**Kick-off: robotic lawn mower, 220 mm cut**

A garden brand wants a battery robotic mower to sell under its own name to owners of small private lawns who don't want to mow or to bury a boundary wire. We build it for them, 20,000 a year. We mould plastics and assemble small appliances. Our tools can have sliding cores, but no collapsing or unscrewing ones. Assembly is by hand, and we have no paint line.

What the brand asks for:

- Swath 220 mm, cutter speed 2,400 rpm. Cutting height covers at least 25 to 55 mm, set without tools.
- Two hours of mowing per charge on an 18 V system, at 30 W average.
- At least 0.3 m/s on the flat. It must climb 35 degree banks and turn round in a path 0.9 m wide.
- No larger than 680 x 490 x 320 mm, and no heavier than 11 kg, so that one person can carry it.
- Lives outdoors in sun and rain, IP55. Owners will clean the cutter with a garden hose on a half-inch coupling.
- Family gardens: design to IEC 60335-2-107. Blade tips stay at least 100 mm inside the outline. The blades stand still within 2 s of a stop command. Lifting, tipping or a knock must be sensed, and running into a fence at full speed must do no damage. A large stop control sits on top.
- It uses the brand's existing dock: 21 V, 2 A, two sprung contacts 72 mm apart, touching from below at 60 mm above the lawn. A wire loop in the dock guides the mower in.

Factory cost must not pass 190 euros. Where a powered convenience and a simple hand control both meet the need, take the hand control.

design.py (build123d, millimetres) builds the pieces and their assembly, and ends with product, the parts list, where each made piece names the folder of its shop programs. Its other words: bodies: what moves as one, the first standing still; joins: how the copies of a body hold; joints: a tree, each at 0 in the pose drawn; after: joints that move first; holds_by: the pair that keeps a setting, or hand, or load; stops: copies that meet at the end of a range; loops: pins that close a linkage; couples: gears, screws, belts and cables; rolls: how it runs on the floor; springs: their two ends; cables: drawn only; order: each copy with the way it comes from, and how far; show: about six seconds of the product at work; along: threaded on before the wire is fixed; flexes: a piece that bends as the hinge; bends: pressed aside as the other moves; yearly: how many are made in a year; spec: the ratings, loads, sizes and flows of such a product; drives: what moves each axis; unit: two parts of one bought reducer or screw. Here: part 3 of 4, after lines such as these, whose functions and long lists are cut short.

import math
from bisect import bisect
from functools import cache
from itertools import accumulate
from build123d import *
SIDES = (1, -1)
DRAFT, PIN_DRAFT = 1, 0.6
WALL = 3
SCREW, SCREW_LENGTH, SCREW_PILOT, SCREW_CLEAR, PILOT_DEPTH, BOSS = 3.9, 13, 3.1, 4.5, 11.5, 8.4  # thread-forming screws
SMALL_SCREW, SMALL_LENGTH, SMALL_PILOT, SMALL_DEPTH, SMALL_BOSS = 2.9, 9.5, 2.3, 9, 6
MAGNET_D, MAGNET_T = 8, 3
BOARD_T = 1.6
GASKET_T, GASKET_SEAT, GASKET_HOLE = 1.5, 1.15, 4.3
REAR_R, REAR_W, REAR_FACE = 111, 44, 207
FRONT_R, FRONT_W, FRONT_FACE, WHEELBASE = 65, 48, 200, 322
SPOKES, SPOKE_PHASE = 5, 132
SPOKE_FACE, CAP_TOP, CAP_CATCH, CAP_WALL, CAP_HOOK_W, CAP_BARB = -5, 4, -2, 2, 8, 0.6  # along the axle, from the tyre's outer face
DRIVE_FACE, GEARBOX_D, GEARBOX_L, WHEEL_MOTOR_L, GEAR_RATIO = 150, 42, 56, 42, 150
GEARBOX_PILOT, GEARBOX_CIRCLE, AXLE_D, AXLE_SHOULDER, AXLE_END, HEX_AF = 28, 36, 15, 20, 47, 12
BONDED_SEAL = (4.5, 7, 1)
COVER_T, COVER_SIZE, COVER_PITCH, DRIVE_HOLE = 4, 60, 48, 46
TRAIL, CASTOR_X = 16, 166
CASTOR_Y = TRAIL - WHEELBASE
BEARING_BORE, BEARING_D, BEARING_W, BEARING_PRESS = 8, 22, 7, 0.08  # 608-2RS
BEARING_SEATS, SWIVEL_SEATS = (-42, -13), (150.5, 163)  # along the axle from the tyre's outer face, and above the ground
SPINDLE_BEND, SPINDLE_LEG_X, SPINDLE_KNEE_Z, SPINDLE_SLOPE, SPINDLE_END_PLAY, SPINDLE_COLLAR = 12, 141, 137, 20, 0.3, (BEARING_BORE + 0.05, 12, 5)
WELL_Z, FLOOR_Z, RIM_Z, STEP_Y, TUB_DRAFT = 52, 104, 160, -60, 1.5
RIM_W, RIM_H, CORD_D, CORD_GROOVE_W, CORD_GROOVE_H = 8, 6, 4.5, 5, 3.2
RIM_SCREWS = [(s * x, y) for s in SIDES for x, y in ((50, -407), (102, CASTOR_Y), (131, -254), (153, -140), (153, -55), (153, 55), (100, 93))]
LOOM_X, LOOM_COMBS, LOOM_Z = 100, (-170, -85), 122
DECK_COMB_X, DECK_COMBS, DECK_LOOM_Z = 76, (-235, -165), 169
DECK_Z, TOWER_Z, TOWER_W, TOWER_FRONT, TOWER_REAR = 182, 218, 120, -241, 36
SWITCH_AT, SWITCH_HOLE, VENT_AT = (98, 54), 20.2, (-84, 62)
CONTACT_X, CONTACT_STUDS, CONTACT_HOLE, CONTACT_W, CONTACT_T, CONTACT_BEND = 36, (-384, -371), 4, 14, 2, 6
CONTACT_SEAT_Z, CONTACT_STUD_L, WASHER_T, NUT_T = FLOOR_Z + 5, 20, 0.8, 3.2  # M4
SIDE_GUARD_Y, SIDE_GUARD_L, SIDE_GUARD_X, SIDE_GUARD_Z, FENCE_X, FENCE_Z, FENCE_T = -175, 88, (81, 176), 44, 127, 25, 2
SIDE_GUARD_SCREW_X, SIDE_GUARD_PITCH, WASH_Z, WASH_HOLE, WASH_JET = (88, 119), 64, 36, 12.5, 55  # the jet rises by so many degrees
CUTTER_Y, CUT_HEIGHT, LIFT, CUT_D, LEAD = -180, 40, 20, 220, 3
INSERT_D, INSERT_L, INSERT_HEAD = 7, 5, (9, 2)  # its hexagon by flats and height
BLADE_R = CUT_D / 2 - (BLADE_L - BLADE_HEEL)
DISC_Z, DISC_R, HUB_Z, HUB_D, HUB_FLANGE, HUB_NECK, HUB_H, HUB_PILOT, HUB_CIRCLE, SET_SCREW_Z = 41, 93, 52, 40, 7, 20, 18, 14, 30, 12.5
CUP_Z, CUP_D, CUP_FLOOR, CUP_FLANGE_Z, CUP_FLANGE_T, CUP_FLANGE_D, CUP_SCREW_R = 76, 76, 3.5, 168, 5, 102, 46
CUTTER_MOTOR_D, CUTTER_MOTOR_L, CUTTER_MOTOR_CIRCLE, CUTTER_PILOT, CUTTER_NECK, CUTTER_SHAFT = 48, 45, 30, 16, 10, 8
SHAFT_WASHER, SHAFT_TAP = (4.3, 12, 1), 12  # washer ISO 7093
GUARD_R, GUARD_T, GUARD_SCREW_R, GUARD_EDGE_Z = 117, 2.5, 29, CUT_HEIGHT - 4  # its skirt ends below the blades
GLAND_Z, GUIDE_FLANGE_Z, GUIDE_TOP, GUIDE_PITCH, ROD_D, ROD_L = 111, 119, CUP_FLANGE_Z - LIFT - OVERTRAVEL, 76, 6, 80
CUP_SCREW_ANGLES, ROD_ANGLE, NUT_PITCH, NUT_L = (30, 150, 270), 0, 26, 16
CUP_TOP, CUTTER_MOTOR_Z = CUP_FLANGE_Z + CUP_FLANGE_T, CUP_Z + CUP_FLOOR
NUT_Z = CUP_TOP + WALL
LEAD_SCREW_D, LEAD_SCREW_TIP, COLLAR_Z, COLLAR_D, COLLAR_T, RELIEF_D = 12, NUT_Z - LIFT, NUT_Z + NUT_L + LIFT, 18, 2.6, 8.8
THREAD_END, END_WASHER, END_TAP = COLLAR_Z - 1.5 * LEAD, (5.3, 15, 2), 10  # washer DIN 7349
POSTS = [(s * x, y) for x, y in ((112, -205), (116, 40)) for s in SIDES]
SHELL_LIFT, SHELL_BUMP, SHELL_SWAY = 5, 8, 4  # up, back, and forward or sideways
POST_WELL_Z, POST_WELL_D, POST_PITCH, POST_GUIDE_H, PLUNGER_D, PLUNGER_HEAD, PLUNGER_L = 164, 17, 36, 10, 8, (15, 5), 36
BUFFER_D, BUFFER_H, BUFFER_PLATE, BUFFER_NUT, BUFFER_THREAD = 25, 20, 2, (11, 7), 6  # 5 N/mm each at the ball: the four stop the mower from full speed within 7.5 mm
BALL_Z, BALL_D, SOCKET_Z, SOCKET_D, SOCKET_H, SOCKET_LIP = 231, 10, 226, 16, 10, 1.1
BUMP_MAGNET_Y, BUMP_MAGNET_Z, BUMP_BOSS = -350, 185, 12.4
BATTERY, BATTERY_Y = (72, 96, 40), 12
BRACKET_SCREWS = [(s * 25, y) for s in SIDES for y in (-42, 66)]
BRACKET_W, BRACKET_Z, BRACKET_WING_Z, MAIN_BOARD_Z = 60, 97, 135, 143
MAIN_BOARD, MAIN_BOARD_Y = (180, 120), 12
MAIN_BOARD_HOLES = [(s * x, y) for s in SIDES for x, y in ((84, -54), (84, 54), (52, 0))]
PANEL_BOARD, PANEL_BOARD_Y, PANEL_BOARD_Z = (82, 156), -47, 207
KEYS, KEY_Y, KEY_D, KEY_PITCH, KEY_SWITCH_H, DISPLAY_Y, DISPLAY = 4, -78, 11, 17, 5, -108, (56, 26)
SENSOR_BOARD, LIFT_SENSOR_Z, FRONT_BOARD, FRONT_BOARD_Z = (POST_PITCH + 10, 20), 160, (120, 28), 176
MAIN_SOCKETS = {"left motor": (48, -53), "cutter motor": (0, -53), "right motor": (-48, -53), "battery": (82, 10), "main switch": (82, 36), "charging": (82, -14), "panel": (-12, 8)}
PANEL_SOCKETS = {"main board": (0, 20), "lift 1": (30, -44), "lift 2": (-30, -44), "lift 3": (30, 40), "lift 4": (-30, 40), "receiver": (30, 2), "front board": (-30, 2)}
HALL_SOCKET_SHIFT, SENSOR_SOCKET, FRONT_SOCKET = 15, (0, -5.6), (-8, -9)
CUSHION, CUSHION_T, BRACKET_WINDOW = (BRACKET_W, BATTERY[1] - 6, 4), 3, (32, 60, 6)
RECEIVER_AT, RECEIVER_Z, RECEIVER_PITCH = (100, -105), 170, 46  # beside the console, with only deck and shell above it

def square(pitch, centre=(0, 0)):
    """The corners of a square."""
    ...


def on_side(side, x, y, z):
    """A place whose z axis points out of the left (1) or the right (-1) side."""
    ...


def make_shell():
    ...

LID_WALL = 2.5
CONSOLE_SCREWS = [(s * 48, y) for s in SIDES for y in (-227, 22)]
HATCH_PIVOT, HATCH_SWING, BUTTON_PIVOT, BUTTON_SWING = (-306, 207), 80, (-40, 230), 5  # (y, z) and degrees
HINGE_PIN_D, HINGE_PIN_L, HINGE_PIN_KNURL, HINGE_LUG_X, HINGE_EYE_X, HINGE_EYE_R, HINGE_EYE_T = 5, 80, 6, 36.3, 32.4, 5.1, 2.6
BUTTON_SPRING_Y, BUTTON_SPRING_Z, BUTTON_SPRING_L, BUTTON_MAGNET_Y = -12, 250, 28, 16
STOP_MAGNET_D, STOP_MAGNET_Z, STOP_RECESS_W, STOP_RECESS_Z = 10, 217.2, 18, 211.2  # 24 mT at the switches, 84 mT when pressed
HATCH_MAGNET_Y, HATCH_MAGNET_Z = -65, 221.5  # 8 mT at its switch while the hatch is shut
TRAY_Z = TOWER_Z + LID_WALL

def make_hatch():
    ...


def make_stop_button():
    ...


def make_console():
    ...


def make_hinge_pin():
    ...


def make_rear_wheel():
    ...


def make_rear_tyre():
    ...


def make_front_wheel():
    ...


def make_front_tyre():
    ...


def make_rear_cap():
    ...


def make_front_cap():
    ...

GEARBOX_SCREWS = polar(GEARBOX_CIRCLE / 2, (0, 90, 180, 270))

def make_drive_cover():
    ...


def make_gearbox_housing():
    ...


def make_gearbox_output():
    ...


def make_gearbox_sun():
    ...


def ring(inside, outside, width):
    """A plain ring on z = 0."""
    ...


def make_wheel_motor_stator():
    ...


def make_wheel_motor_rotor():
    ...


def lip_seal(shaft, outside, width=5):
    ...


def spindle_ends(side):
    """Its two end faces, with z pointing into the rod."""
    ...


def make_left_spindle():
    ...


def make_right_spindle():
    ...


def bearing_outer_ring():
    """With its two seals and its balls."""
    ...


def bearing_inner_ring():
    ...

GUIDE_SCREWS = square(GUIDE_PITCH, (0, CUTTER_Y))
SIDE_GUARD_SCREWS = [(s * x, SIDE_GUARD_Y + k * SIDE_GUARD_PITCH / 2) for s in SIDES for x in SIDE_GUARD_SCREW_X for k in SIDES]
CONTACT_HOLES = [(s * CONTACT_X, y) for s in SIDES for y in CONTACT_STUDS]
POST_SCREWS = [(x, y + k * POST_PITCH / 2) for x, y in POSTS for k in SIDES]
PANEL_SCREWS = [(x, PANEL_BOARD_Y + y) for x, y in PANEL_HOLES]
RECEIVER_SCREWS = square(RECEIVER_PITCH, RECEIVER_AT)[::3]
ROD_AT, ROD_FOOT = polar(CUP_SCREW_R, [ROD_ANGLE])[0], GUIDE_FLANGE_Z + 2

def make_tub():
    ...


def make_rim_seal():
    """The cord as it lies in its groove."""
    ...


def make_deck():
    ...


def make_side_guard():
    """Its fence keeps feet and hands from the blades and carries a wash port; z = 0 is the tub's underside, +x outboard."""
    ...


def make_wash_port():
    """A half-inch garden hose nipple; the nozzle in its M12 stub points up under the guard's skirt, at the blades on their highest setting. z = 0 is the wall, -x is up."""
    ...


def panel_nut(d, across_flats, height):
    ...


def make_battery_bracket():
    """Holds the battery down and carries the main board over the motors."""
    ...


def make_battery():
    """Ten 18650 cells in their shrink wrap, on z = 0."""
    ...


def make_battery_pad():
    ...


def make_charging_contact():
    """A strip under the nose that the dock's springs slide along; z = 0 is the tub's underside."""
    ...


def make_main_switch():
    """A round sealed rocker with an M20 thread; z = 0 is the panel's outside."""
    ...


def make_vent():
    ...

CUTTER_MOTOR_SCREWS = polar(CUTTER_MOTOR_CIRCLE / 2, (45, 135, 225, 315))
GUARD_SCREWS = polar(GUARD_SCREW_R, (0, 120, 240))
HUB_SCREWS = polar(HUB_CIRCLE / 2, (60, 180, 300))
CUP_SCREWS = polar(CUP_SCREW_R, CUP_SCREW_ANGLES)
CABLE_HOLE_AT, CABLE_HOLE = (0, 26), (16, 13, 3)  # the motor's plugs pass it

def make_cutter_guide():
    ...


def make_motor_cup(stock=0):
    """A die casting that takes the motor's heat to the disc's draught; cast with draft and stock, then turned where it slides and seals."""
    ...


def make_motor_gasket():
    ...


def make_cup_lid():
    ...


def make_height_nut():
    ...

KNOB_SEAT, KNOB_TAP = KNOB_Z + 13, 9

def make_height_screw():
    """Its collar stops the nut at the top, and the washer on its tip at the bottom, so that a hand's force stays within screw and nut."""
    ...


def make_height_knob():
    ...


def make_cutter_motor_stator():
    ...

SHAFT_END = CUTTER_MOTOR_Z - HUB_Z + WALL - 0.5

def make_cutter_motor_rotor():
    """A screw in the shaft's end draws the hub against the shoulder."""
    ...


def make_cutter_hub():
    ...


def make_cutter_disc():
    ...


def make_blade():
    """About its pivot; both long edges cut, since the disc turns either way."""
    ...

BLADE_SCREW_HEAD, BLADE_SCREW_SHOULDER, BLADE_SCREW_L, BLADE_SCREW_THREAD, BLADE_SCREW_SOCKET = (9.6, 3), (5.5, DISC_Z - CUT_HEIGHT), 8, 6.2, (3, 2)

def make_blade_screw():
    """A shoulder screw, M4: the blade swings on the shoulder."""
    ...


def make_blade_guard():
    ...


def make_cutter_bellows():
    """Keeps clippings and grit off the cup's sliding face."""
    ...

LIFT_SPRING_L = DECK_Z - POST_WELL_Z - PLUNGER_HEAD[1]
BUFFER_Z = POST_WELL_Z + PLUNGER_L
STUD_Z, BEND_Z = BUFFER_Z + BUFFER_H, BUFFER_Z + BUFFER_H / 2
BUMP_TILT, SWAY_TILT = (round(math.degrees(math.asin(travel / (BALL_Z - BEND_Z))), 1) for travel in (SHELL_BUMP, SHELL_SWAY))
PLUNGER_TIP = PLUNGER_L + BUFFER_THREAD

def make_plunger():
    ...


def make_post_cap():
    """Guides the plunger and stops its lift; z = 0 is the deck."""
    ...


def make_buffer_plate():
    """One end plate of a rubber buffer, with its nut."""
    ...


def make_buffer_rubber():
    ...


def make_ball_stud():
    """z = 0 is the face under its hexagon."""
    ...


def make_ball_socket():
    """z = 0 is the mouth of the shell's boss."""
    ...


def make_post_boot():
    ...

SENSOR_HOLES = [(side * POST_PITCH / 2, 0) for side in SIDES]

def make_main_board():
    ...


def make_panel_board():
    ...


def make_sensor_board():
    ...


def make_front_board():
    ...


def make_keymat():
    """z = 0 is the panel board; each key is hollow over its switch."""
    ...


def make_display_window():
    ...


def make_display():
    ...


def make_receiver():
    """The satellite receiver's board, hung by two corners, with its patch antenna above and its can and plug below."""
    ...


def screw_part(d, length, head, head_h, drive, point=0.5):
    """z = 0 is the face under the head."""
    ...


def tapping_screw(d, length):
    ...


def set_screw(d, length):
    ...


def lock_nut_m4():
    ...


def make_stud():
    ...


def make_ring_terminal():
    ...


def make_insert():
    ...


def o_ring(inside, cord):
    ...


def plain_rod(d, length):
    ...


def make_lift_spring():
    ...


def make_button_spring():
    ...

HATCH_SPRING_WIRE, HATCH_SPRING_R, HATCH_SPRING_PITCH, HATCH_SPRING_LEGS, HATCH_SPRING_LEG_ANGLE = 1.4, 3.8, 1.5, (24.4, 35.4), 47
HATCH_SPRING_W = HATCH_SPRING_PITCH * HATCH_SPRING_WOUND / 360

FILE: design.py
def hatch_spring_legs():
    """Root and tip of the leg on the console's floor and of the leg under the hatch, about the pin."""
    low, way = Vector(HATCH_SPRING_W / 2, 0, -HATCH_SPRING_R), Vector(0, 1, 0).rotate(Axis.X, HATCH_SPRING_LEG_ANGLE)
    high = Vector(-HATCH_SPRING_W / 2, 0, HATCH_SPRING_R).rotate(Axis.X, HATCH_SPRING_LEG_ANGLE)
    return (low, low + Vector(0, HATCH_SPRING_LEGS[0], 0)), (high, high + way * HATCH_SPRING_LEGS[1])


def make_hatch_spring():
    """The torsion spring that opens the hatch, with its coils as a ring."""
    d, width = HATCH_SPRING_WIRE, HATCH_SPRING_W + HATCH_SPRING_WIRE + 0.04
    with BuildPart() as spring:
        add(on_side(1, -width / 2, 0, 0) * ring(2 * HATCH_SPRING_R - d - 0.04, 2 * HATCH_SPRING_R + d + 0.04, width))
        for root, tip in hatch_spring_legs():
            add(Solid.make_cylinder(d / 2, (tip - root).length, Plane(root, z_dir=tip - root)))
    return spring.part


# ---------------------------------------------------------------- where everything stands
OVER = Rot(180, 0, 0)
CUTTER = Pos(0, CUTTER_Y, 0)
CUTTER_MOTOR = CUTTER * Pos(Z=CUTTER_MOTOR_Z) * OVER
DRIVES = [on_side(side, DRIVE_FACE, 0, REAR_R) for side in SIDES]
REAR_WHEELS = [on_side(side, REAR_FACE, 0, REAR_R) * Rot(0, 0, side * SPOKE_PHASE) for side in SIDES]
FRONT_WHEELS = [on_side(side, FRONT_FACE, -WHEELBASE, FRONT_R) * Rot(0, 0, side * SPOKE_PHASE) for side in SIDES]
CASTORS = [Pos(side * CASTOR_X, CASTOR_Y) for side in SIDES]
SPINDLE_ENDS = [place * end.location * OVER for side, place in zip(SIDES, CASTORS) for end in spindle_ends(side)]
SIDE_GUARDS = [Pos(0, SIDE_GUARD_Y, FLOOR_Z) * Rot(0, 0, 90 - 90 * side) for side in SIDES]
WASH_PORT = Pos(FENCE_X + FENCE_T, 0, FENCE_Z - FLOOR_Z) * Rot(0, PIN_DRAFT, 0) * on_side(1, 0, 0, WASH_Z - FENCE_Z)
WASH_NUT = Pos(FENCE_X, 0, FENCE_Z - FLOOR_Z) * Rot(0, PIN_DRAFT, 0) * on_side(1, -0.4, 0, WASH_Z - FENCE_Z) * OVER
BLADES = [CUTTER * Rot(0, 0, angle) * Pos(BLADE_R, 0, CUT_HEIGHT) for angle in (0, 180)]
SENSORS = [*(Pos(x, y, LIFT_SENSOR_Z) * Rot(0, 0, 90) * OVER for x, y in POSTS), Pos(0, BUMP_MAGNET_Y, FRONT_BOARD_Z) * OVER]
HATCH_SPRING_AT = Vector(0, *HATCH_PIVOT)


def at(points, z):
    return [Pos(x, y, z) for x, y in points]


if __name__ == "__main__":
    screw, small_screw = tapping_screw(SCREW, SCREW_LENGTH), tapping_screw(SMALL_SCREW, SMALL_LENGTH)
    m4_screw, magnet = screw_part(4, 10, 7, 4, 3), ring(0, MAGNET_D, MAGNET_T)
    end_screw, inner_ring, outer_ring = screw_part(5, 10, 9.5, 2.75, 3), bearing_inner_ring(), bearing_outer_ring()
    assembly = Compound(children=[
        Pos() * make_tub(),  # Tub-1
        Pos(Z=RIM_Z - CORD_GROOVE_H + CORD_D / 2) * make_rim_seal(),  # Rim seal-1
        Pos() * make_deck(),  # Deck-1
        *[place * screw for place in at(RIM_SCREWS, RIM_Z + WALL)],  # Rim screw
        Pos(*VENT_AT, DECK_Z) * make_vent(),  # Vent-1
        Pos(*VENT_AT, DECK_Z - 0.4) * o_ring(12, 1.5),  # Vent O-ring-1
        Pos(*VENT_AT, DECK_Z - WALL) * OVER * panel_nut(12, 15, 4),  # Vent nut-1
        Pos(*SWITCH_AT, WELL_Z) * OVER * make_main_switch(),  # Main switch-1
        Pos(*SWITCH_AT, WELL_Z + 0.4) * o_ring(20, 1.5),  # Switch O-ring-1
        Pos(*SWITCH_AT, WELL_Z + WALL) * panel_nut(20, 24, 4),  # Switch nut-1
        *[Pos(side * CONTACT_X, 0, FLOOR_Z) * make_charging_contact() for side in SIDES],  # Charging contact
        *[place * make_stud() for place in at(CONTACT_HOLES, FLOOR_Z - CONTACT_T)],  # Contact stud
        *[place * o_ring(4, 1.5) for place in at(CONTACT_HOLES, FLOOR_Z + 0.4)],  # Contact O-ring
        *[place * ring(4.3, 9, WASHER_T) for place in at(CONTACT_HOLES, CONTACT_SEAT_Z)],  # Contact washer
        *[place * panel_nut(4, 7, NUT_T) for place in at(CONTACT_HOLES[1::2], CONTACT_SEAT_Z + WASHER_T)],  # Terminal nut
        *[place * make_ring_terminal() for place in at(CONTACT_HOLES[1::2], CONTACT_SEAT_Z + WASHER_T + NUT_T)],  # Ring terminal
        *[Pos(x, y, CONTACT_SEAT_Z + WASHER_T + k % 2 * (NUT_T + WASHER_T)) * lock_nut_m4() for k, (x, y) in enumerate(CONTACT_HOLES)],  # Contact nut
        *[place * make_side_guard() for place in SIDE_GUARDS],  # Side guard
        *[place * WASH_PORT * make_wash_port() for place in SIDE_GUARDS],  # Wash port
        *[place * WASH_NUT * panel_nut(12, 15, 4) for place in SIDE_GUARDS],  # Wash port nut
        *[place * OVER * screw for place in at(SIDE_GUARD_SCREWS, FLOOR_Z - WALL)],  # Side guard screw

        *[place * make_gearbox_housing() for place in DRIVES],  # Gearbox housing
        *[place * Pos(Z=-5) * ring(AXLE_D, 24, 5) for place in DRIVES],  # Output ball bearing
        *[place * Pos(Z=-21) * ring(AXLE_D, 21, 12) for place in DRIVES],  # Output needle bearing
        *[place * Rot(0, 0, side * SPOKE_PHASE) * make_gearbox_output() for side, place in zip(SIDES, DRIVES)],  # Gearbox output
        *[place * make_gearbox_sun() for place in DRIVES],  # Sun gear
        *[place * Pos(Z=-GEARBOX_L) * make_wheel_motor_stator() for place in DRIVES],  # Wheel motor stator
        *[place * Pos(Z=-GEARBOX_L) * make_wheel_motor_rotor() for place in DRIVES],  # Wheel motor rotor
        *[place * make_drive_cover() for place in DRIVES],  # Drive cover
        *[place * Pos(Z=COVER_T) * lip_seal(AXLE_D, 24) for place in DRIVES],  # Axle seal
        *[place * Pos(Z=0.5) * o_ring(47, 2) for place in DRIVES],  # Drive O-ring
        *[place * hole * ring(*BONDED_SEAL) for place in DRIVES for hole in at(GEARBOX_SCREWS, COVER_T)],  # Gearbox screw seal
        *[place * hole * screw_part(4, 12, 7, 4, 3) for place in DRIVES for hole in at(GEARBOX_SCREWS, COVER_T + BONDED_SEAL[2])],  # Gearbox screw with thread lock
        *[place * hole * screw for place in DRIVES for hole in at(square(COVER_PITCH), COVER_T)],  # Drive cover screw
        *[place * make_rear_wheel() for place in REAR_WHEELS],  # Rear wheel
        *[place * make_rear_tyre() for place in REAR_WHEELS],  # Rear tyre
        *[place * Pos(Z=SPOKE_FACE) * ring(6.4, 12, 1.6) for place in REAR_WHEELS],  # Wheel washer
        *[place * Pos(Z=SPOKE_FACE + 1.6) * screw_part(6, 16, 10.5, 3.3, 4) for place in REAR_WHEELS],  # Wheel screw with thread lock
        *[place * make_rear_cap() for place in REAR_WHEELS],  # Rear hub cap

        CASTORS[0] * make_left_spindle(),  # Left spindle-1
        CASTORS[1] * make_right_spindle(),  # Right spindle-1
        *[place * Pos(Z=seats[0]) * OVER * ring(*SPINDLE_COLLAR) for pair in zip(CASTORS, FRONT_WHEELS) for place, seats in zip(pair, (SWIVEL_SEATS, BEARING_SEATS))],  # Spindle collar

        *[place * ring(*END_WASHER) for place in SPINDLE_ENDS],  # Spindle washer
        *[place * Pos(Z=END_WASHER[2]) * end_screw for place in SPINDLE_ENDS],  # Spindle screw with thread lock
        *[place * Pos(Z=z) * inner_ring for place in CASTORS for z in SWIVEL_SEATS],  # Swivel bearing inner ring
        *[place * Pos(Z=z) * outer_ring for place in CASTORS for z in SWIVEL_SEATS],  # Swivel bearing outer ring
        *[place * Pos(Z=z) * inner_ring for place in FRONT_WHEELS for z in BEARING_SEATS],  # Wheel bearing inner ring
        *[place * Pos(Z=z) * outer_ring for place in FRONT_WHEELS for z in BEARING_SEATS],  # Wheel bearing outer ring
        *[place * Pos(Z=BEARING_SEATS[0] - 0.5) * OVER * lip_seal(SPINDLE_COLLAR[1], BEARING_D) for place in FRONT_WHEELS],  # Hub seal
        *[place * make_front_wheel() for place in FRONT_WHEELS],  # Front wheel
        *[place * make_front_tyre() for place in FRONT_WHEELS],  # Front tyre
        *[place * make_front_cap() for place in FRONT_WHEELS],  # Front hub cap

        CUTTER * Pos(Z=(FLOOR_Z + WALL + GLAND_Z) / 2) * o_ring(75, 3),  # Cup O-ring-1
        CUTTER * make_cutter_guide(),  # Cutter guide-1
        *[place * screw for place in at(GUIDE_SCREWS, GUIDE_FLANGE_Z + WALL)],  # Guide screw
        CUTTER * Pos(*ROD_AT, ROD_FOOT) * plain_rod(ROD_D, ROD_L),  # Guide rod-1
        CUTTER * make_motor_cup(),  # Motor cup-1
        CUTTER * Pos(Z=CUP_Z - 0.5) * OVER * lip_seal(CUTTER_NECK, CUTTER_PILOT + 0.06, 4),  # Cutter seal-1
        CUTTER * Pos(Z=CUTTER_MOTOR_Z - GASKET_SEAT) * make_motor_gasket(),  # Motor gasket-1
        CUTTER * make_cup_lid(),  # Cup lid-1
        *[CUTTER * place * OVER * screw for place in at(CUP_SCREWS, CUP_FLANGE_Z)],  # Cup screw
        CUTTER * Pos(Z=NUT_Z) * make_height_nut(),  # Height nut-1
        *[CUTTER * Pos(side * NUT_PITCH / 2, 0, NUT_Z + 3) * small_screw for side in SIDES],  # Height nut screw
        CUTTER * make_height_screw(),  # Height screw-1
        CUTTER * Pos(Z=LEAD_SCREW_TIP) * OVER * ring(*END_WASHER),  # End washer-1
        CUTTER * Pos(Z=LEAD_SCREW_TIP - END_WASHER[2]) * OVER * end_screw,  # End screw with thread lock-1
        CUTTER * Pos(Z=TOWER_Z - WALL + 1.4) * o_ring(LEAD_SCREW_D, 2),  # Height O-ring-1
        CUTTER * make_height_knob(),  # Height knob-1
        CUTTER * Pos(Z=KNOB_SEAT + LID_WALL) * screw_part(4, 10, 7.6, 2.2, 2.5),  # Knob screw with nylon patch-1
        CUTTER_MOTOR * make_cutter_motor_stator(),  # Cutter motor stator-1
        CUTTER_MOTOR * make_cutter_motor_rotor(),  # Cutter motor rotor-1
        *[CUTTER * place * OVER * m4_screw for place in at(CUTTER_MOTOR_SCREWS, CUP_Z)],  # Motor screw with thread lock
        CUTTER * Pos(Z=HUB_Z) * make_cutter_hub(),  # Cutter hub-1
        CUTTER * on_side(1, CUTTER_SHAFT / 2 - 1 + 6, 0, HUB_Z + SET_SCREW_Z) * set_screw(5, 6),  # Set screw with thread lock-1
        CUTTER * Pos(Z=HUB_Z - WALL) * OVER * ring(*SHAFT_WASHER),  # Hub washer-1
        CUTTER * Pos(Z=HUB_Z - WALL - SHAFT_WASHER[2]) * OVER * m4_screw,  # Hub screw with thread lock-1
        CUTTER * make_cutter_bellows(),  # Cutter bellows-1
        CUTTER * make_blade_guard(),  # Blade guard-1
        *[CUTTER * place * OVER * screw for place in at(GUARD_SCREWS, CUP_Z - GUARD_T)],  # Blade guard screw
        CUTTER * make_cutter_disc(),  # Cutter disc-1
        *[CUTTER * place * OVER * m4_screw for place in at(HUB_SCREWS, HUB_Z - WALL)],  # Disc screw with thread lock
        *[place * Pos(Z=DISC_Z - CUT_HEIGHT) * make_insert() for place in BLADES],  # Blade insert
        *[place * make_blade() for place in BLADES],  # Blade
        *[place * OVER * make_blade_screw() for place in BLADES],  # Blade screw with thread lock

        Pos(0, BATTERY_Y, WELL_Z + WALL) * make_battery(),  # Battery-1
        Pos(0, BATTERY_Y, BRACKET_Z - CUSHION_T) * make_battery_pad(),  # Battery pad-1
        Pos() * make_battery_bracket(),  # Battery bracket-1
        *[place * screw for place in at(BRACKET_SCREWS, BRACKET_Z + LID_WALL)],  # Bracket screw
        Pos(0, MAIN_BOARD_Y, MAIN_BOARD_Z) * make_main_board(),  # Main board-1
        *[Pos(Y=MAIN_BOARD_Y) * place * small_screw for place in at(MAIN_BOARD_HOLES, MAIN_BOARD_Z + BOARD_T)],  # Main board screw
        Pos(0, PANEL_BOARD_Y, PANEL_BOARD_Z - BOARD_T) * make_panel_board(),  # Panel board-1
        *[place * OVER * small_screw for place in at(PANEL_SCREWS, PANEL_BOARD_Z - BOARD_T)],  # Panel board screw
        Pos(0, KEY_Y, PANEL_BOARD_Z) * make_keymat(),  # Keymat-1
        Pos(0, DISPLAY_Y, PANEL_BOARD_Z) * make_display(),  # Display-1
        Pos(0, DISPLAY_Y, TOWER_Z) * make_display_window(),  # Display window-1
        *[place * make_sensor_board() for place in SENSORS[:-1]],  # Sensor board
        SENSORS[-1] * make_front_board(),  # Front board-1
        *[place * hole * small_screw for place in SENSORS for hole in at(SENSOR_HOLES, BOARD_T)],  # Sensor board screw
        Pos(*RECEIVER_AT, RECEIVER_Z) * make_receiver(),  # Satellite receiver-1
        *[place * OVER * small_screw for place in at(RECEIVER_SCREWS, RECEIVER_Z - BOARD_T)],  # Receiver screw

        *[place * make_plunger() for place in at(POSTS, POST_WELL_Z)],  # Plunger
        *[place * magnet for place in at(POSTS, POST_WELL_Z)],  # Lift magnet
        *[place * make_lift_spring() for place in at(POSTS, DECK_Z - LIFT_SPRING_L)],  # Lift spring
        *[place * o_ring(18, 1.5) for place in at(POSTS, DECK_Z - 0.4)],  # Post O-ring
        *[place * make_post_cap() for place in at(POSTS, DECK_Z)],  # Post cap
        *[place * screw for place in at(POST_SCREWS, DECK_Z + WALL)],  # Post screw
        *[place * make_buffer_plate() for place in at(POSTS, BUFFER_Z)],  # Buffer foot
        *[place * make_buffer_rubber() for place in at(POSTS, BUFFER_Z)],  # Buffer rubber
        *[place * OVER * make_buffer_plate() for place in at(POSTS, STUD_Z)],  # Buffer head
        *[place * make_ball_stud() for place in at(POSTS, STUD_Z)],  # Ball stud
        *[place * make_post_boot() for place in at(POSTS, DECK_Z + WALL)],  # Post boot
        *[place * make_ball_socket() for place in at(POSTS, SOCKET_Z)],  # Ball socket
        Pos() * make_shell(),  # Shell-1
        Pos(0, BUMP_MAGNET_Y, BUMP_MAGNET_Z) * magnet,  # Bump magnet-1

        Pos() * make_console(),  # Console-1
        *[place * screw for place in at(CONSOLE_SCREWS, TRAY_Z)],  # Console screw
        Pos() * make_hatch(),  # Hatch-1
        Pos(0, HATCH_MAGNET_Y, HATCH_MAGNET_Z) * magnet,  # Hatch magnet-1
        Pos(HATCH_SPRING_AT) * make_hatch_spring(),  # Hatch spring-1
        Pos() * make_stop_button(),  # Stop button-1
        Pos(0, BUTTON_SPRING_Y, BUTTON_SPRING_Z) * make_button_spring(),  # Button spring-1
        Pos(0, BUTTON_MAGNET_Y, STOP_MAGNET_Z) * ring(0, STOP_MAGNET_D, MAGNET_T),  # Stop magnet-1
        *[on_side(1, -HINGE_PIN_L / 2, *pivot) * make_hinge_pin() for pivot in (HATCH_PIVOT, BUTTON_PIVOT)],  # Hinge pin
    ])


# ---------------------------------------------------------------- the product
X, Y, Z = [1, 0, 0], [0, 1, 0], [0, 0, 1]
UP, DOWN = Z, [0, 0, -1]
BUNDLED = (0.75, 0.75, 0.75)  # from core to core of a sensor's lead
SIDE_NAMES = {1: "left", 2: "right"}
SPINDLES = {1: "Left spindle-1", 2: "Right spindle-1"}
GREY, ORANGE, WHEEL_BLACK, TYRE_BLACK, BLACK = "#535b5b plastic", "#f8501e plastic", "#232826 plastic", "#161917 plastic", "black plastic"
GEARMOTOR = "planetary gearbox 42 mm, 3 stages, 150:1, 15 Nm, with brushless motor 18 V 30 W and Hall sensors"
BUFFER = "rubber buffer 25 x 20, type C, M6 at both ends, 55 Shore A"
CUTTER_DRIVE = "brushless motor 48 mm, 18 V 50 W, 2400 rpm, with Hall sensors and two sealed ball bearings"


def made(folder, material, finish, **more):
    return {"folder": folder, "material": material, "finish": finish, **more}


def bought(name, material, finish, grams, **more):
    return {"bought": name, "material": material, "finish": finish, "grams": grams, **more}


def stainless(name):
    return {"bought": name, "finish": "stainless steel"}


def thread(male, d, pitch, start, end, place=(0, 0)):
    return {"male": male, "d": d, "pitch": pitch, "from": [*place, start], "to": [*place, end]}


def copies(name, count, first=1):
    return [f"{name}-{n}" for n in range(first, first + count)]


def of_side(n, *names, each=1):
    """The copies that belong to the left (1) or the right (2) side."""
    return [copy for name in names for copy in copies(name, each, (n - 1) * each + 1)]


def outward(n, way=1):
    return [way * SIDES[n - 1], 0, 0]


def put(names, way=None, travel=None, **more):
    return {"put": [names] if isinstance(names, str) else names, **({"from": way, "travel": travel} if way else {}), **more}


def group(name, *steps):
    return {"group": name, "steps": list(steps)}


def gearmotor(n):
    return of_side(n, "Gearbox housing", "Output ball bearing", "Output needle bearing", "Gearbox output", "Sun gear", "Wheel motor stator", "Wheel motor rotor")


def drive_steps(n):
    out = outward(n)
    return [group(f"drive {n}", put(f"Drive cover-{n}"), put(f"Axle seal-{n}", out, 10), put(gearmotor(n), outward(n, -1), 60),
                  put(of_side(n, "Gearbox screw seal", each=4), out, 10), put(of_side(n, "Gearbox screw with thread lock", each=4), out, 20), put(f"Drive O-ring-{n}", outward(n, -1), 110)),
            put(f"@drive {n}", out, 120), put(of_side(n, "Drive cover screw", each=4), out, 20)]


def rear_wheel_steps(n):
    out = outward(n)
    return [group(f"rear wheel {n}", put(f"Rear wheel-{n}"), put(f"Rear tyre-{n}", in_place="poured")), put(f"@rear wheel {n}", out, 50),  # injection moulded over the wheel
            put(f"Wheel washer-{n}", out, 15), put(f"Wheel screw with thread lock-{n}", out, 25), put(f"Rear hub cap-{n}", out, 20)]


def bearing(name, k):
    return [f"{name} bearing {part} ring-{k}" for part in ("inner", "outer")]


def castor_steps(n):
    out, stem, axle = outward(n), 2 * n - 1, 2 * n
    wheel = group(f"front wheel {n}", put(f"Front wheel-{n}"), put(f"Front tyre-{n}", in_place="poured"),  # injection moulded over the wheel
                  put(bearing("Wheel", stem), outward(n, -1), 20), put(bearing("Wheel", axle), out, 20), put(f"Hub seal-{n}", outward(n, -1), 10))
    return [group(f"castor {n}", put(SPINDLES[n]), put(f"Spindle collar-{stem}", UP, 30), put(f"Spindle collar-{axle}", out, 45), wheel, put(f"@front wheel {n}", out, 55),
                  put(f"Spindle washer-{axle}", out, 10), put(f"Spindle screw with thread lock-{axle}", out, 15), put(f"Front hub cap-{n}", out, 20)),
            put(f"@castor {n}", DOWN, 40), put(f"Spindle washer-{stem}", UP, 10), put(f"Spindle screw with thread lock-{stem}", UP, 15)]


def post_steps(n):
    return [group(f"post {n}", put(f"Plunger-{n}"), put(f"Lift magnet-{n}", DOWN, 10), put(f"Lift spring-{n}", UP, 45), put(f"Post cap-{n}", UP, 40), put(f"Post boot-{n}", UP, 30),
                  put(of_side(n, "Buffer foot", "Buffer rubber", "Buffer head"), UP, 15), put(f"Ball stud-{n}", UP, 15)),
            put(f"Post O-ring-{n}", UP, 10), put(f"@post {n}", UP, 30), put(of_side(n, "Post screw", each=2), UP, 20)]


def lead(d, finish, *points):
    """A cable through (body, x, y, z) points, or (x, y, z) on the chassis."""
    bodies, places = zip(*[(p[0], Vector(p[1:])) if len(p) == 4 else ("chassis", Vector(p)) for p in points])
    legs = [(b - a).normalized() for a, b in zip(places, places[1:])]
    ways = [(a + b).normalized() for a, b in zip([legs[0], *legs], [*legs, legs[-1]])]
    return {"d": d, "finish": finish, "through": [[body, [round(v, 1) for v in p], [round(v, 3) for v in way]] for body, p, way in zip(bodies, places, ways)]}


def cores(count, pitch, cable):
    """The cores of a lead side by side, each so far from the next."""
    shifts = [Vector(pitch) * (k - (count - 1) / 2) for k in range(count)]
    return [cable | {"through": [[body, [round(v, 2) for v in Vector(p) + shift], way] for body, p, way in cable["through"]]} for shift in shifts]


def into(socket, *before, shift=0):
    """The points of a lead that ends by coming down into a socket of the main board."""
    x, y = MAIN_SOCKETS[socket]
    return *before, (x + shift, y + MAIN_BOARD_Y, MAIN_BOARD_Z + 17), (x + shift, y + MAIN_BOARD_Y, MAIN_BOARD_Z + 6)


def wheel_motor_leads(n):
    """Phases and Hall sensors leave the motor's end face, and so go through the tub's hole ahead of it; then round the front of the board."""
    socket, side = f"{SIDE_NAMES[n]} motor", SIDES[n - 1]
    root = DRIVE_FACE - GEARBOX_L - WHEEL_MOTOR_L
    for d, shift, z in ((4, 0, REAR_R - 2), (3, HALL_SOCKET_SHIFT, REAR_R + 2)):
        x = MAIN_SOCKETS[socket][0] + shift
        yield lead(d, "black rubber", *into(socket, (side * root, -12, z), (side * (root - 5), -13, z), (side * (root - 13), -27, z), (side * (root - 12), -50, z + 6), ((side * root + x) / 2, -68, 135), (x, -68, 160), (x, -54, 172), shift=shift))


def cutter_leads():
    """Up through the cup's lid, and in a slack loop to the board."""
    for d, shift, x in ((4, 0, -2.2), (3, HALL_SOCKET_SHIFT, 2.2)):
        y = CUTTER_Y + CABLE_HOLE_AT[1]
        yield lead(d, "black rubber", *into("cutter motor", ("cup", x, y - 7, CUTTER_MOTOR_Z + CUTTER_MOTOR_L), ("cup", x, y - 3, 150), ("cup", x, y - 1, NUT_Z - 3), ("cup", x, y + 13, NUT_Z + 6), ("cup", x, y + 30, NUT_Z + 2),
                                            (shift, -98, 150), (shift, -74, 155), (shift, -55, 172), shift=shift))


def along_tub(side, socket, d, finish, lane, *start):
    """A lead from the front that runs along one side of the tub to a socket at the board's edge."""
    y = MAIN_SOCKETS[socket][1] + MAIN_BOARD_Y
    return lead(d, finish, *into(socket, *start, *((side * lane, comb, LOOM_Z) for comb in LOOM_COMBS), (side * lane, y - 24, 160), (side * (lane + 83) / 2, y - 10, 169)))


def along_deck(socket, count, *start):
    """The cores of a sensor's lead, which stays under the deck and ends by rising into a socket of the panel board."""
    x, y = PANEL_SOCKETS[socket]
    return cores(count, BUNDLED, lead(1, "grey plastic", *start, *((x, y + PANEL_BOARD_Y, PANEL_BOARD_Z - drop) for drop in (16, 6))))


def lift_lead(n):
    (x, y), side = POSTS[n - 1], SIDES[(n - 1) % 2]
    comb, plug = side * DECK_COMB_X, x + SENSOR_SOCKET[1]
    way = [(comb + side * 6, -188, 160), (comb, DECK_COMBS[1], DECK_LOOM_Z), (side * 64, -138, DECK_LOOM_Z), (side * 42, -104, 178)] if n <= 2 else [(side * 96, y - 4, 168), (side * 82, y - 10, 174), (side * 46, 4, 176)]
    return along_deck(f"lift {n}", 3, (plug, y, LIFT_SENSOR_Z - 5), (plug - side * 2, y, 146), (side * 100, y, 146), *way)


product = {
    "name": "Robotic lawn mower",
    "yearly": 20000,
    "pieces": {
        "Shell": made("shell", "PC", GREY),  # shell, hatch and button in a UV-stabilised grade
        "Hatch": made("hatch", "PC", GREY),
        "Stop button": made("stop_button", "PC", ORANGE),
        "Console": made("console", "ASA", GREY),
        "Tub": made("tub", "ASA", BLACK),
        "Deck": made("deck", "ASA", BLACK),
        "Battery bracket": made("battery_bracket", "PC-ABS V0", BLACK),
        "Side guard": made("side_guard", "PP", BLACK),
        "Rear wheel": made("rear_wheel", "PP-GF30", WHEEL_BLACK),
        "Rear tyre": made("rear_tyre", "TPE", TYRE_BLACK),
        "Rear hub cap": made("rear_cap", "PP", WHEEL_BLACK),
        "Front wheel": made("front_wheel", "PP-GF30", WHEEL_BLACK),
        "Front tyre": made("front_tyre", "TPE", TYRE_BLACK),
        "Front hub cap": made("front_cap", "PP", WHEEL_BLACK),
        "Drive cover": made("drive_cover", "PA6-GF30", BLACK),
        **{f"{name.title()} spindle": made(f"{name}_spindle", "stainless steel 304", "stainless steel", threads=[
            {"male": False, "d": 5, "pitch": 0.8, "from": list(end.origin), "to": list(end.origin + end.z_dir * END_TAP)} for end in spindle_ends(SIDES[n - 1])]) for n, name in SIDE_NAMES.items()},
        "Cutter guide": made("cutter_guide", "PBT-GF30", BLACK),
        "Motor cup": made("motor_cup", "aluminium A380", "aluminium"),
        "Cup lid": made("cup_lid", "PBT-GF30", BLACK),
        "Height screw": made("height_screw", "stainless steel 304", "stainless steel", threads=[
            thread(True, LEAD_SCREW_D, LEAD, LEAD_SCREW_TIP, THREAD_END), thread(False, 4, 0.7, KNOB_SEAT, KNOB_SEAT - KNOB_TAP), thread(False, 5, 0.8, LEAD_SCREW_TIP, LEAD_SCREW_TIP + END_TAP)]),
        "Height knob": made("height_knob", "ASA", ORANGE),
        "Cutter hub": made("cutter_hub", "aluminium 6061-T6", "aluminium"),
        "Cutter disc": made("cutter_disc", "PA6-GF30", BLACK),
        "Blade": made("blade", "stainless steel 420", "stainless steel"),
        "Blade screw with thread lock": made("blade_screw", "stainless steel 304", "stainless steel", threads=[thread(True, 4, 0.7, -BLADE_SCREW_L, BLADE_SCREW_THREAD - BLADE_SCREW_L)]),
        "Blade guard": made("blade_guard", "PP", BLACK),
        "Cutter bellows": made("cutter_bellows", "rubber EPDM", "black rubber"),
        "Plunger": made("plunger", "stainless steel 304", "stainless steel", threads=[thread(True, 6, 1, PLUNGER_TIP, PLUNGER_L + 1.3)]),
        "Post cap": made("post_cap", "acetal (POM)", BLACK),
        "Ball socket": made("ball_socket", "rubber EPDM", "black rubber"),
        "Post boot": made("post_boot", "rubber EPDM", "black rubber"),
        "Lift spring": made("lift_spring", "stainless steel 304", "stainless steel"),
        "Button spring": made("button_spring", "stainless steel 304", "stainless steel"),
        "Hatch spring": made("hatch_spring", "stainless spring steel 301", "stainless steel"),
        "Hinge pin": made("hinge_pin", "stainless steel 304", "stainless steel"),
        "Charging contact": made("charging_contact", "phosphor bronze", "nickel"),
        "Keymat": made("keymat", "silicone", "grey plastic"),
        "Display window": made("display_window", "PC", "clear"),
        "Battery pad": made("battery_pad", "foam", "black rubber"),
        "Motor gasket": made("motor_gasket", "rubber NBR", "black rubber"),
        "Main board": made("main_board", "FR4", "green plastic"),
        "Panel board": made("panel_board", "FR4", "green plastic"),
        "Sensor board": made("sensor_board", "FR4", "green plastic"),
        "Front board": made("front_board", "FR4", "green plastic"),

        "Gearbox housing": bought(GEARMOTOR, "steel", "steel", 230, threads=[thread(False, 4, 0.7, 0, -9, hole) for hole in GEARBOX_SCREWS]),
        "Output ball bearing": bought(GEARMOTOR, "steel", "steel", 7),
        "Output needle bearing": bought(GEARMOTOR, "steel", "steel", 11),
        "Gearbox output": bought(GEARMOTOR, "steel", "steel", 210, threads=[thread(False, 6, 1, AXLE_END, AXLE_END - 14)]),
        "Sun gear": bought(GEARMOTOR, "steel", "steel", 3),
        "Wheel motor stator": bought(GEARMOTOR, "steel", "black paint", 230),
        "Wheel motor rotor": bought(GEARMOTOR, "steel", "steel", 55),
        "Cutter motor stator": bought(CUTTER_DRIVE, "steel", "zinc steel", 330, threads=[thread(False, 4, 0.7, 0, -8, hole) for hole in CUTTER_MOTOR_SCREWS]),
        "Cutter motor rotor": bought(CUTTER_DRIVE, "steel", "steel", 110, threads=[thread(False, 4, 0.7, SHAFT_END, SHAFT_END - SHAFT_TAP)]),
        "Battery": bought("lithium-ion pack 18 V 5 Ah 90 Wh, 5S2P of 18650 cells, with protection board and thermistor", "PVC", "blue plastic", 520),
        "Satellite receiver": bought("GNSS RTK receiver module 5 V 0.4 W with patch antenna", "FR4", "green plastic", 45),
        "Display": bought("LCD module 128 x 32, I2C, 3.3 V", "glass", "dark grey plastic", 12),
        "Main switch": bought("sealed round rocker switch M20, 24 V 10 A, IP65", "PA6", BLACK, 9, threads=[thread(True, 20, 1, 0, -12)]),
        "Switch nut": bought("panel nut M20 x 1", "PA6", BLACK, 1, threads=[thread(False, 20, 1, 0, 4)]),
        "Vent": bought("vent plug M12 x 1 with PTFE membrane", "PA6", BLACK, 3, threads=[thread(True, 12, 1, 0, -8)]),
        "Wash port": bought("garden hose nipple 1/2 inch with angled nozzle, M12 x 1", "acetal (POM)", "grey plastic", 6, threads=[thread(True, 12, 1, 0, -10)]),
        **{name: bought("panel nut M12 x 1", "PA6", BLACK, 1, threads=[thread(False, 12, 1, 0, 4)]) for name in ("Vent nut", "Wash port nut")},
        "Height nut": bought("flanged lead screw nut Tr12x3", "acetal (POM)", "white plastic", 6, threads=[thread(False, LEAD_SCREW_D, LEAD, NUT_L, 0)]),
        **{name: bought("thick washer DIN 7349, 5.3 x 15 x 2, stainless", "stainless steel 304", "stainless steel", 2.4) for name in ("End washer", "Spindle washer")},
        "Hub washer": bought("large washer ISO 7093, 4.3 x 12 x 1, stainless", "stainless steel 304", "stainless steel", 0.8),
        "Spindle collar": bought("spacer ring 8 x 12 x 5, stainless", "stainless steel 304", "stainless steel", 2.5),
        **{f"Buffer {end}": bought(BUFFER, "stainless steel 304", "stainless steel", 10, threads=[thread(False, 6, 1, 1, BUFFER_NUT[1])]) for end in ("foot", "head")},  # countersunk by one pitch
        "Buffer rubber": bought(BUFFER, "rubber NR", "black rubber", 8),
        "Ball stud": bought("ball stud 10 mm, M6 x 6, stainless", "stainless steel 304", "stainless steel", 8, threads=[thread(True, 6, 1, 0, -BUFFER_THREAD)]),
        "Rim seal": bought("sealing cord 4.5 mm, closed-cell EPDM foam", "foam", "black rubber", 12),
        "Axle seal": bought("radial lip seal 15 x 24 x 5, NBR", "rubber NBR", "black rubber", 2),
        "Cutter seal": bought("radial lip seal 10 x 16 x 4, NBR", "rubber NBR", "black rubber", 1),
        "Hub seal": bought("radial lip seal 12 x 22 x 5, NBR", "rubber NBR", "black rubber", 2),
        **{f"{name} bearing {part} ring": bought("sealed ball bearing 608-2RS, 8 x 22 x 7", "steel", "steel", grams) for name in ("Wheel", "Swivel") for part, grams in (("inner", 4), ("outer", 8))},
        **{name: {"bought": f"ORING {size}"} for name, size in (("Drive O-ring", "47x2"), ("Cup O-ring", "75x3"), ("Height O-ring", "12x2"), ("Post O-ring", "18x1.5"), ("Contact O-ring", "4x1.5"),
                                                                     ("Switch O-ring", "20x1.5"), ("Vent O-ring", "12x1.5"))},
        **{f"{name} magnet": {"bought": "MAGNET 8x3"} for name in ("Lift", "Bump", "Hatch")},
        "Stop magnet": {"bought": "MAGNET 10x3"},
        **{f"{name} screw": stainless("TAPPING 3.9x13") for name in ("Rim", "Side guard", "Drive cover", "Guide", "Cup", "Blade guard", "Bracket", "Post", "Console")},
        **{f"{name} screw": {"bought": "TAPPING 2.9x9.5"} for name in ("Height nut", "Main board", "Panel board", "Sensor board", "Receiver")},
        **{name: stainless("ISO4762 M4x10") for name in ("Motor screw with thread lock", "Disc screw with thread lock", "Hub screw with thread lock")},
        "Gearbox screw with thread lock": stainless("ISO4762 M4x12"),
        "Gearbox screw seal": bought("bonded seal M4, 4.5 x 7 x 1, stainless with NBR lip", "stainless steel 304", "stainless steel", 0.2),
        "Contact stud": stainless(f"STUD M4x{CONTACT_STUD_L}"),
        "Ring terminal": bought("crimp ring terminal M4, 1 mm2", "copper", "tin", 0.7),
        "Terminal nut": stainless("ISO4032 M4"),  # the terminal is clamped between two nuts, and not through the plastic floor
        "Contact nut": stainless("ISO10511 M4"),
        "Contact washer": stainless("ISO7089 M4"),
        "Knob screw with nylon patch": stainless("ISO7380 M4x10"),
        "Wheel screw with thread lock": stainless("ISO7380 M6x16"),
        **{f"{name} screw with thread lock": stainless("ISO7380 M5x10") for name in ("End", "Spindle")},
        "Wheel washer": stainless("ISO7089 M6"),
        "Set screw with thread lock": stainless("ISO4026 M5x6"),
        "Blade insert": bought("knurled press-in insert M4, 7 x 5, with hexagon head 9, brass", "brass C360", "brass", 2, threads=[thread(False, 4, 0.7, 0.8, INSERT_L + INSERT_HEAD[1])]),
        "Guide rod": {"bought": "ISO2338 6x80"},
    },
    "bodies": {
        "chassis": ["Tub-1"],
        **{f"{side} rear wheel": of_side(n, "Gearbox output", "Rear wheel", "Rear tyre", "Wheel washer", "Wheel screw with thread lock", "Rear hub cap") for n, side in SIDE_NAMES.items()},
        **{f"{side} motor rotor": of_side(n, "Wheel motor rotor", "Sun gear") for n, side in SIDE_NAMES.items()},
        **{f"{side} castor": [SPINDLES[n], *of_side(n, "Spindle collar", "Spindle washer", "Spindle screw with thread lock", "Swivel bearing inner ring", "Wheel bearing inner ring", each=2)] for n, side in SIDE_NAMES.items()},
        **{f"{side} front wheel": [*of_side(n, "Front wheel", "Front tyre", "Front hub cap", "Hub seal"), *of_side(n, "Wheel bearing outer ring", each=2)] for n, side in SIDE_NAMES.items()},
        "knob": ["Height screw-1", "End washer-1", "End screw with thread lock-1", "Height knob-1", "Knob screw with nylon patch-1"],
        "cup": ["Motor cup-1", "Cutter seal-1", "Motor gasket-1", "Cup lid-1", *copies("Cup screw", 3), "Height nut-1", *copies("Height nut screw", 2), "Cutter motor stator-1", *copies("Motor screw with thread lock", 4), "Blade guard-1", *copies("Blade guard screw", 3)],
        "disc": ["Cutter motor rotor-1", "Cutter hub-1", "Set screw with thread lock-1", "Hub washer-1", "Hub screw with thread lock-1", "Cutter disc-1", *copies("Disc screw with thread lock", 3), *copies("Blade insert", 2), *copies("Blade screw with thread lock", 2)],
        **{f"blade {n}": [f"Blade-{n}"] for n in (1, 2)},
        "plungers": [*copies("Plunger", 4), *copies("Lift magnet", 4), *copies("Buffer foot", 4)],  # each slides by itself, so that one corner can lift alone
        **{f"post {n}": of_side(n, "Ball stud", "Buffer head", "Buffer rubber") for n in range(1, 5)},
        "shell": ["Shell-1", "Bump magnet-1", *copies("Ball socket", 4)],
        "hatch": ["Hatch-1", "Hatch magnet-1"],
        "stop button": ["Stop button-1", "Stop magnet-1"],
    },
    "joins": [
        *[[f"{a}-{n}", f"{b}-{n}", how] for n in (1, 2) for a, b, how in (
            ("Rear tyre", "Rear wheel", "overmould"), ("Front tyre", "Front wheel", "overmould"), ("Rear hub cap", "Rear wheel", "snap"), ("Front hub cap", "Front wheel", "snap"),
            ("Axle seal", "Drive cover", "press"), ("Hub seal", "Front wheel", "press"))],
        *[[f"{name} bearing outer ring-{k}", seat, "press"] for k in range(1, 5) for name, seat in (("Wheel", f"Front wheel-{(k + 1) // 2}"), ("Swivel", "Tub-1"))],
        *[[f"Spindle collar-{k}", SPINDLES[(k + 1) // 2], "weld"] for k in range(1, 5)],
        *[[f"{a}-{n}", f"{b}-{n}", how] for n in range(1, 5) for a, b, how in (("Lift magnet", "Plunger", "glue"), ("Post boot", "Post cap", "press"))],  # the cuff is stretched on
        ["Cutter bellows-1", "Tub-1", "press"],  # both cuffs are stretched on
        *[[socket, "Shell-1", "glue"] for socket in copies("Ball socket", 4)],
        *[[insert, "Cutter disc-1", "press"] for insert in copies("Blade insert", 2)],
        *[[f"Contact stud-{k}", f"Charging contact-{(k + 1) // 2}", "press"] for k in range(1, 5)],  # self-clinching
        *[[pin, "Console-1", "press"] for pin in copies("Hinge pin", 2)],
        ["Guide rod-1", "Cutter guide-1", "press"], ["Cutter seal-1", "Motor cup-1", "press"],
        ["Bump magnet-1", "Shell-1", "glue"], ["Hatch magnet-1", "Hatch-1", "glue"], ["Stop magnet-1", "Stop button-1", "glue"], ["Display window-1", "Deck-1", "glue"], ["Keymat-1", "Deck-1", "press"],
        ["Battery pad-1", "Battery bracket-1", "glue"], ["Display-1", "Panel board-1", "solder"],
    ],
    "joints": [
        *[{"name": f"{side} wheel", "type": "hinge", "on": "chassis", "moves": f"{side} rear wheel", "at": [SIDES[n - 1] * DRIVE_FACE, 0, REAR_R], "axis": X} for n, side in SIDE_NAMES.items()],
        *[{"name": f"{side} motor", "type": "hinge", "on": "chassis", "moves": f"{side} motor rotor", "at": [SIDES[n - 1] * (DRIVE_FACE - GEARBOX_L), 0, REAR_R], "axis": X} for n, side in SIDE_NAMES.items()],
        *[{"name": f"{side} castor", "type": "hinge", "on": "chassis", "moves": f"{side} castor", "at": [SIDES[n - 1] * CASTOR_X, CASTOR_Y, RIM_Z], "axis": Z} for n, side in SIDE_NAMES.items()],
        *[{"name": f"{side} front wheel", "type": "hinge", "on": f"{side} castor", "moves": f"{side} front wheel", "at": [SIDES[n - 1] * (FRONT_FACE - FRONT_W / 2), -WHEELBASE, FRONT_R], "axis": X} for n, side in SIDE_NAMES.items()],
        {"name": "height knob", "type": "hinge", "on": "chassis", "moves": "knob", "at": [0, CUTTER_Y, COLLAR_Z], "axis": Z, "range": [-360 * LIFT / LEAD, 360 * LIFT / LEAD]},
        {"name": "cutting height", "type": "slide", "on": "chassis", "moves": "cup", "at": [0, CUTTER_Y, GUIDE_FLANGE_Z], "axis": Z, "range": [-LIFT, LIFT]},
        {"name": "cutter", "type": "hinge", "on": "cup", "moves": "disc", "at": [0, CUTTER_Y, CUTTER_MOTOR_Z], "axis": Z},
        *[{"name": f"blade {n}", "type": "hinge", "on": "disc", "moves": f"blade {n}", "at": [SIDES[n - 1] * BLADE_R, CUTTER_Y, CUT_HEIGHT], "axis": Z, "holds_by": "load"} for n in (1, 2)],
        {"name": "shell lift", "type": "slide", "on": "chassis", "moves": "plungers", "at": [*POSTS[0], DECK_Z], "axis": Z, "range": [0, SHELL_LIFT]},
        *[{"name": name, "type": "hinge", "on": "plungers", "moves": f"post {n}", "at": [*post, BEND_Z], "axis": [-1, 0, 0], "range": [-SWAY_TILT, BUMP_TILT], "flexes": f"Buffer rubber-{n}"}  # the buffers bend any way
          for n, (name, post) in enumerate(zip(("shell bump", "post 2", "post 3", "post 4"), POSTS), 1)],
        {"name": "shell ball", "type": "ball", "on": "post 1", "moves": "shell", "at": [*POSTS[0], BALL_Z], "axis": X},
        {"name": "stop button", "type": "hinge", "on": "chassis", "moves": "stop button", "at": [0, *BUTTON_PIVOT], "axis": [-1, 0, 0], "range": [0, BUTTON_SWING]},
        {"name": "hatch", "type": "hinge", "on": "chassis", "moves": "hatch", "at": [0, *HATCH_PIVOT], "axis": X, "range": [0, HATCH_SWING], "after": {"stop button": BUTTON_SWING}},
    ],
    "stops": [
        {"joint": "cutting height", "at": -LIFT, "between": ["Height nut-1", "End washer-1"]},
        {"joint": "cutting height", "at": LIFT, "between": ["Height nut-1", "Height screw-1"]},
        {"joint": "shell lift", "at": 0, "between": ["Plunger-1", "Deck-1"]},
        {"joint": "shell lift", "at": SHELL_LIFT, "between": ["Plunger-1", "Post cap-1"]},
        *[{"joint": "shell bump", "at": end, "between": ["Shell-1", "Deck-1"]} for end in (-SWAY_TILT, BUMP_TILT)],
        *[{"joint": "stop button", "at": end, "between": ["Stop button-1", "Console-1"]} for end in (0, BUTTON_SWING)],
        *[{"joint": "hatch", "at": end, "between": ["Hatch-1", "Console-1"]} for end in (0, HATCH_SWING)],
    ],
    "loops": [{"between": ["shell", f"post {n}"], "type": "ball", "at": [*POSTS[n - 1], BALL_Z], "axis": X} for n in (2, 3, 4)],
    "couples": [
        *[{"follows": f"{side} motor", "drive": f"{side} wheel", "ratio": GEAR_RATIO, "between": of_side(n, "Sun gear", "Gearbox output"), "unit": True} for n, side in SIDE_NAMES.items()],
        {"follows": "cutting height", "drive": "height knob", "ratio": -LEAD / 360, "between": ["Height nut-1", "Height screw-1"]},
    ],
    "drives": [
        *[{"joint": f"{side} wheel", "by": of_side(n, "Wheel motor stator", "Wheel motor rotor"), "rated": 6, "peak": 15, "speed": 190} for n, side in SIDE_NAMES.items()],
        {"joint": "cutter", "by": ["Cutter motor stator-1", "Cutter motor rotor-1"], "rated": 0.15, "peak": 0.3, "speed": 14400},
    ],

    "rolls": {"along": [0, -1, 0], "wheels": [wheel for n, side in SIDE_NAMES.items() for wheel in ([f"{side} wheel", f"Rear tyre-{n}"], [f"{side} front wheel", f"Front tyre-{n}"])]},
    "bends": [*([f"Post boot-{n}", f"Plunger-{n}"] for n in range(1, 5)), ["Cutter bellows-1", "Blade guard-1"]],
    "springs": [
        *[{"copy": f"Lift spring-{n}", "from": ["plungers", [x, y, DECK_Z - LIFT_SPRING_L]], "to": ["chassis", [x, y, DECK_Z]]} for n, (x, y) in enumerate(POSTS, 1)],
        {"copy": "Button spring-1", "from": ["chassis", [0, BUTTON_SPRING_Y, BUTTON_SPRING_Z]], "to": ["stop button", [0, BUTTON_SPRING_Y, BUTTON_SPRING_Z + BUTTON_SPRING_L]]},
        {"copy": "Hatch spring-1", **{end: [body, list(HATCH_SPRING_AT + tip)] for end, body, (_, tip) in zip(("from", "to"), ("chassis", "hatch"), hatch_spring_legs())}},
    ],
    # Rails: VBAT, 18 V (15 to 21) from the battery through a 10 A fuse and the main switch; the controller holds the sum to 8 A. VMOT, the three bridges, from VBAT through a MOSFET that the stop circuit opens.
    # 5 V 1.5 A from a step-down converter, fed by VBAT or by the dock, so that a flat battery can be charged; 3.3 V 0.6 A from a regulator.
    # The dock gives 21 V 2 A to the charging contacts, through a 3 A fuse, a diode, a shunt and a switch of the controller.
    # Left, right and cutter motor: an AMT49413 with six MOSFETs each on the main board, limited to 5 A, by a 3 x 0.75 mm2 lead; their Hall sensors on 5 V, by a 5-core lead. The drivers never sleep, and shorted windings are the brakes.
    # Stop: Hall switches on the panel board give two channels, "button up" and "hatch shut"; a lost magnet or a broken lead reads as stop. The button frees the hatch, which holds the stop until it is shut again.
    # Either channel cuts VMOT and clears a latch that brakes all three drivers; only a new pulse from the controller, after the start key, sets it again.
    # All on the deck ends at the panel board, and one 12-core ribbon goes on to the main board: keys, display, height sensor, four lift sensors (3.3 V, analogue, 3 cores each),
    # the front board with the three-axis collision sensor and the two coils that find the dock's loop (3.3 V, I2C, 5 cores), and the satellite receiver (5 V, serial, 4 cores). Gyro, tilt sensor and radio are on the main board.
    "cables": [
        *wheel_motor_leads(1), *wheel_motor_leads(2), *cutter_leads(),
        lead(4, "red plastic", *into("battery", (BATTERY[0] / 2, 40, 75), (62, 40, 78), (92, 36, 105), (103, 24, 138), (104, 11, 160), (94, 14, 171))),
        *[lead(2.4, "red plastic", *into("main switch", (SWITCH_AT[0] + x, SWITCH_AT[1], WELL_Z + 25), (SWITCH_AT[0] + x, SWITCH_AT[1] + 2, 120), (SWITCH_AT[0] + x / 2, SWITCH_AT[1] + 8 + x, 156), (91, SWITCH_AT[1] + 4 + x, 168), shift=x / 3)) for x in (4, -4)],
        *[along_tub(1, "charging", 2.2, finish, lane, (side * CONTACT_X, CONTACT_STUDS[1] + 14, CONTACT_SEAT_Z + WASHER_T + NUT_T + 2.1), (side * CONTACT_X, -345, 116), (side * CONTACT_X + 10, -320, LOOM_Z), (lane - 26, -270, LOOM_Z), (lane, -220, LOOM_Z)) for side, finish, lane in ((1, "red plastic", 104), (-1, "black plastic", 101))],
        *[core for n in range(1, 5) for core in lift_lead(n)],
        *along_deck("front board", 5, (FRONT_SOCKET[0], BUMP_MAGNET_Y - FRONT_SOCKET[1], FRONT_BOARD_Z - 5), (FRONT_SOCKET[0] - 2, BUMP_MAGNET_Y - FRONT_SOCKET[1] + 2, 162), (-40, -305, 162),
                    *((-DECK_COMB_X, y, DECK_LOOM_Z - 4) for y in DECK_COMBS), (-66, -120, DECK_LOOM_Z - 3), (-48, -66, 180)),
        *along_deck("receiver", 4, (RECEIVER_AT[0], RECEIVER_AT[1] + 22, RECEIVER_Z - 7), (RECEIVER_AT[0] - 3, RECEIVER_AT[1] + 22, 154), (80, -80, 158), (52, -66, 178)),
        *cores(12, (2, 0, 0), lead(1.2, "grey plastic", *into("panel", (0, PANEL_BOARD_Y + PANEL_SOCKETS["main board"][1], PANEL_BOARD_Z - 6), (0, -27, 192), (0, -14, 182), (-3, 24, 175), (-6, 56, 174), (-8, 65, 168), (-10, 56, 162), (-12, 36, 166), (-12, 25, 167)))),  # its loop lets the deck lift off
    ],
    "order": [
        put("Tub-1"),
        *[put(bearing("Swivel", k), DOWN if k % 2 else UP, 20) for k in range(1, 5)],
        put("Switch O-ring-1", DOWN, 10), put("Main switch-1", DOWN, 30), put("Switch nut-1", UP, 30),
        *[step for n in (1, 2) for step in (group(f"contact {n}", put(f"Charging contact-{n}"), put(of_side(n, "Contact stud", each=2), DOWN, 15), put(of_side(n, "Contact O-ring", each=2), UP, 15)),
                                            put(f"@contact {n}", DOWN, 15))],
        *[put(copies(name, count), UP, 60) for name, count in (("Contact washer", 4), ("Terminal nut", 2), ("Ring terminal", 2), ("Contact nut", 4))],
        put("Cup O-ring-1", UP, 60),
        group("guide", put("Cutter guide-1"), put("Guide rod-1", UP, 40)), put("@guide", UP, 60), put(copies("Guide screw", 4), UP, 50),
        group("cutter", put("Motor cup-1"), put("Cutter seal-1", DOWN, 10), put("Motor gasket-1", UP, 100), put(["Cutter motor stator-1", "Cutter motor rotor-1"], UP, 130), put(copies("Motor screw with thread lock", 4), DOWN, 30),
              put("Cutter hub-1", DOWN, 25), put("Hub washer-1", DOWN, 10), put("Hub screw with thread lock-1", DOWN, 15), put("Set screw with thread lock-1", X, 25),
              put("Cup lid-1", UP, 20), put(copies("Cup screw", 3), DOWN, 20),
              group("lead screw", put("Height nut-1"), put("Height screw-1", UP, 45), put("End washer-1", DOWN, 10), put("End screw with thread lock-1", DOWN, 15)),
              put("@lead screw", UP, 45), put(copies("Height nut screw", 2), UP, 20), put("Height O-ring-1", UP, 35)),
        put("@cutter", UP, 160),
        *drive_steps(1), *drive_steps(2),
        put("Battery-1", UP, 120), group("bracket", put("Battery bracket-1"), put("Battery pad-1", DOWN, 10)), put("@bracket", UP, 80), put(copies("Bracket screw", 4), UP, 80),
        put("Main board-1", UP, 30), put(copies("Main board screw", 6), UP, 30),
        group("deck", put("Deck-1"), put("Display window-1", UP, 10), put("Vent O-ring-1", UP, 10), put("Vent-1", UP, 15), put("Vent nut-1", DOWN, 30), put("Keymat-1", DOWN, 80),
              group("panel", put("Panel board-1"), put("Display-1", UP, 10)), put("@panel", DOWN, 70), put(copies("Panel board screw", 6), DOWN, 70),
              put([*copies("Sensor board", 4), "Front board-1"], DOWN, 30), put(copies("Sensor board screw", 10), DOWN, 30), put("Satellite receiver-1", DOWN, 30), put(copies("Receiver screw", 2), DOWN, 30),
              *[step for n in range(1, 5) for step in post_steps(n)]),
        put("Rim seal-1", UP, 10), put("@deck", UP, 100), put(copies("Rim screw", len(RIM_SCREWS)), UP, 30),
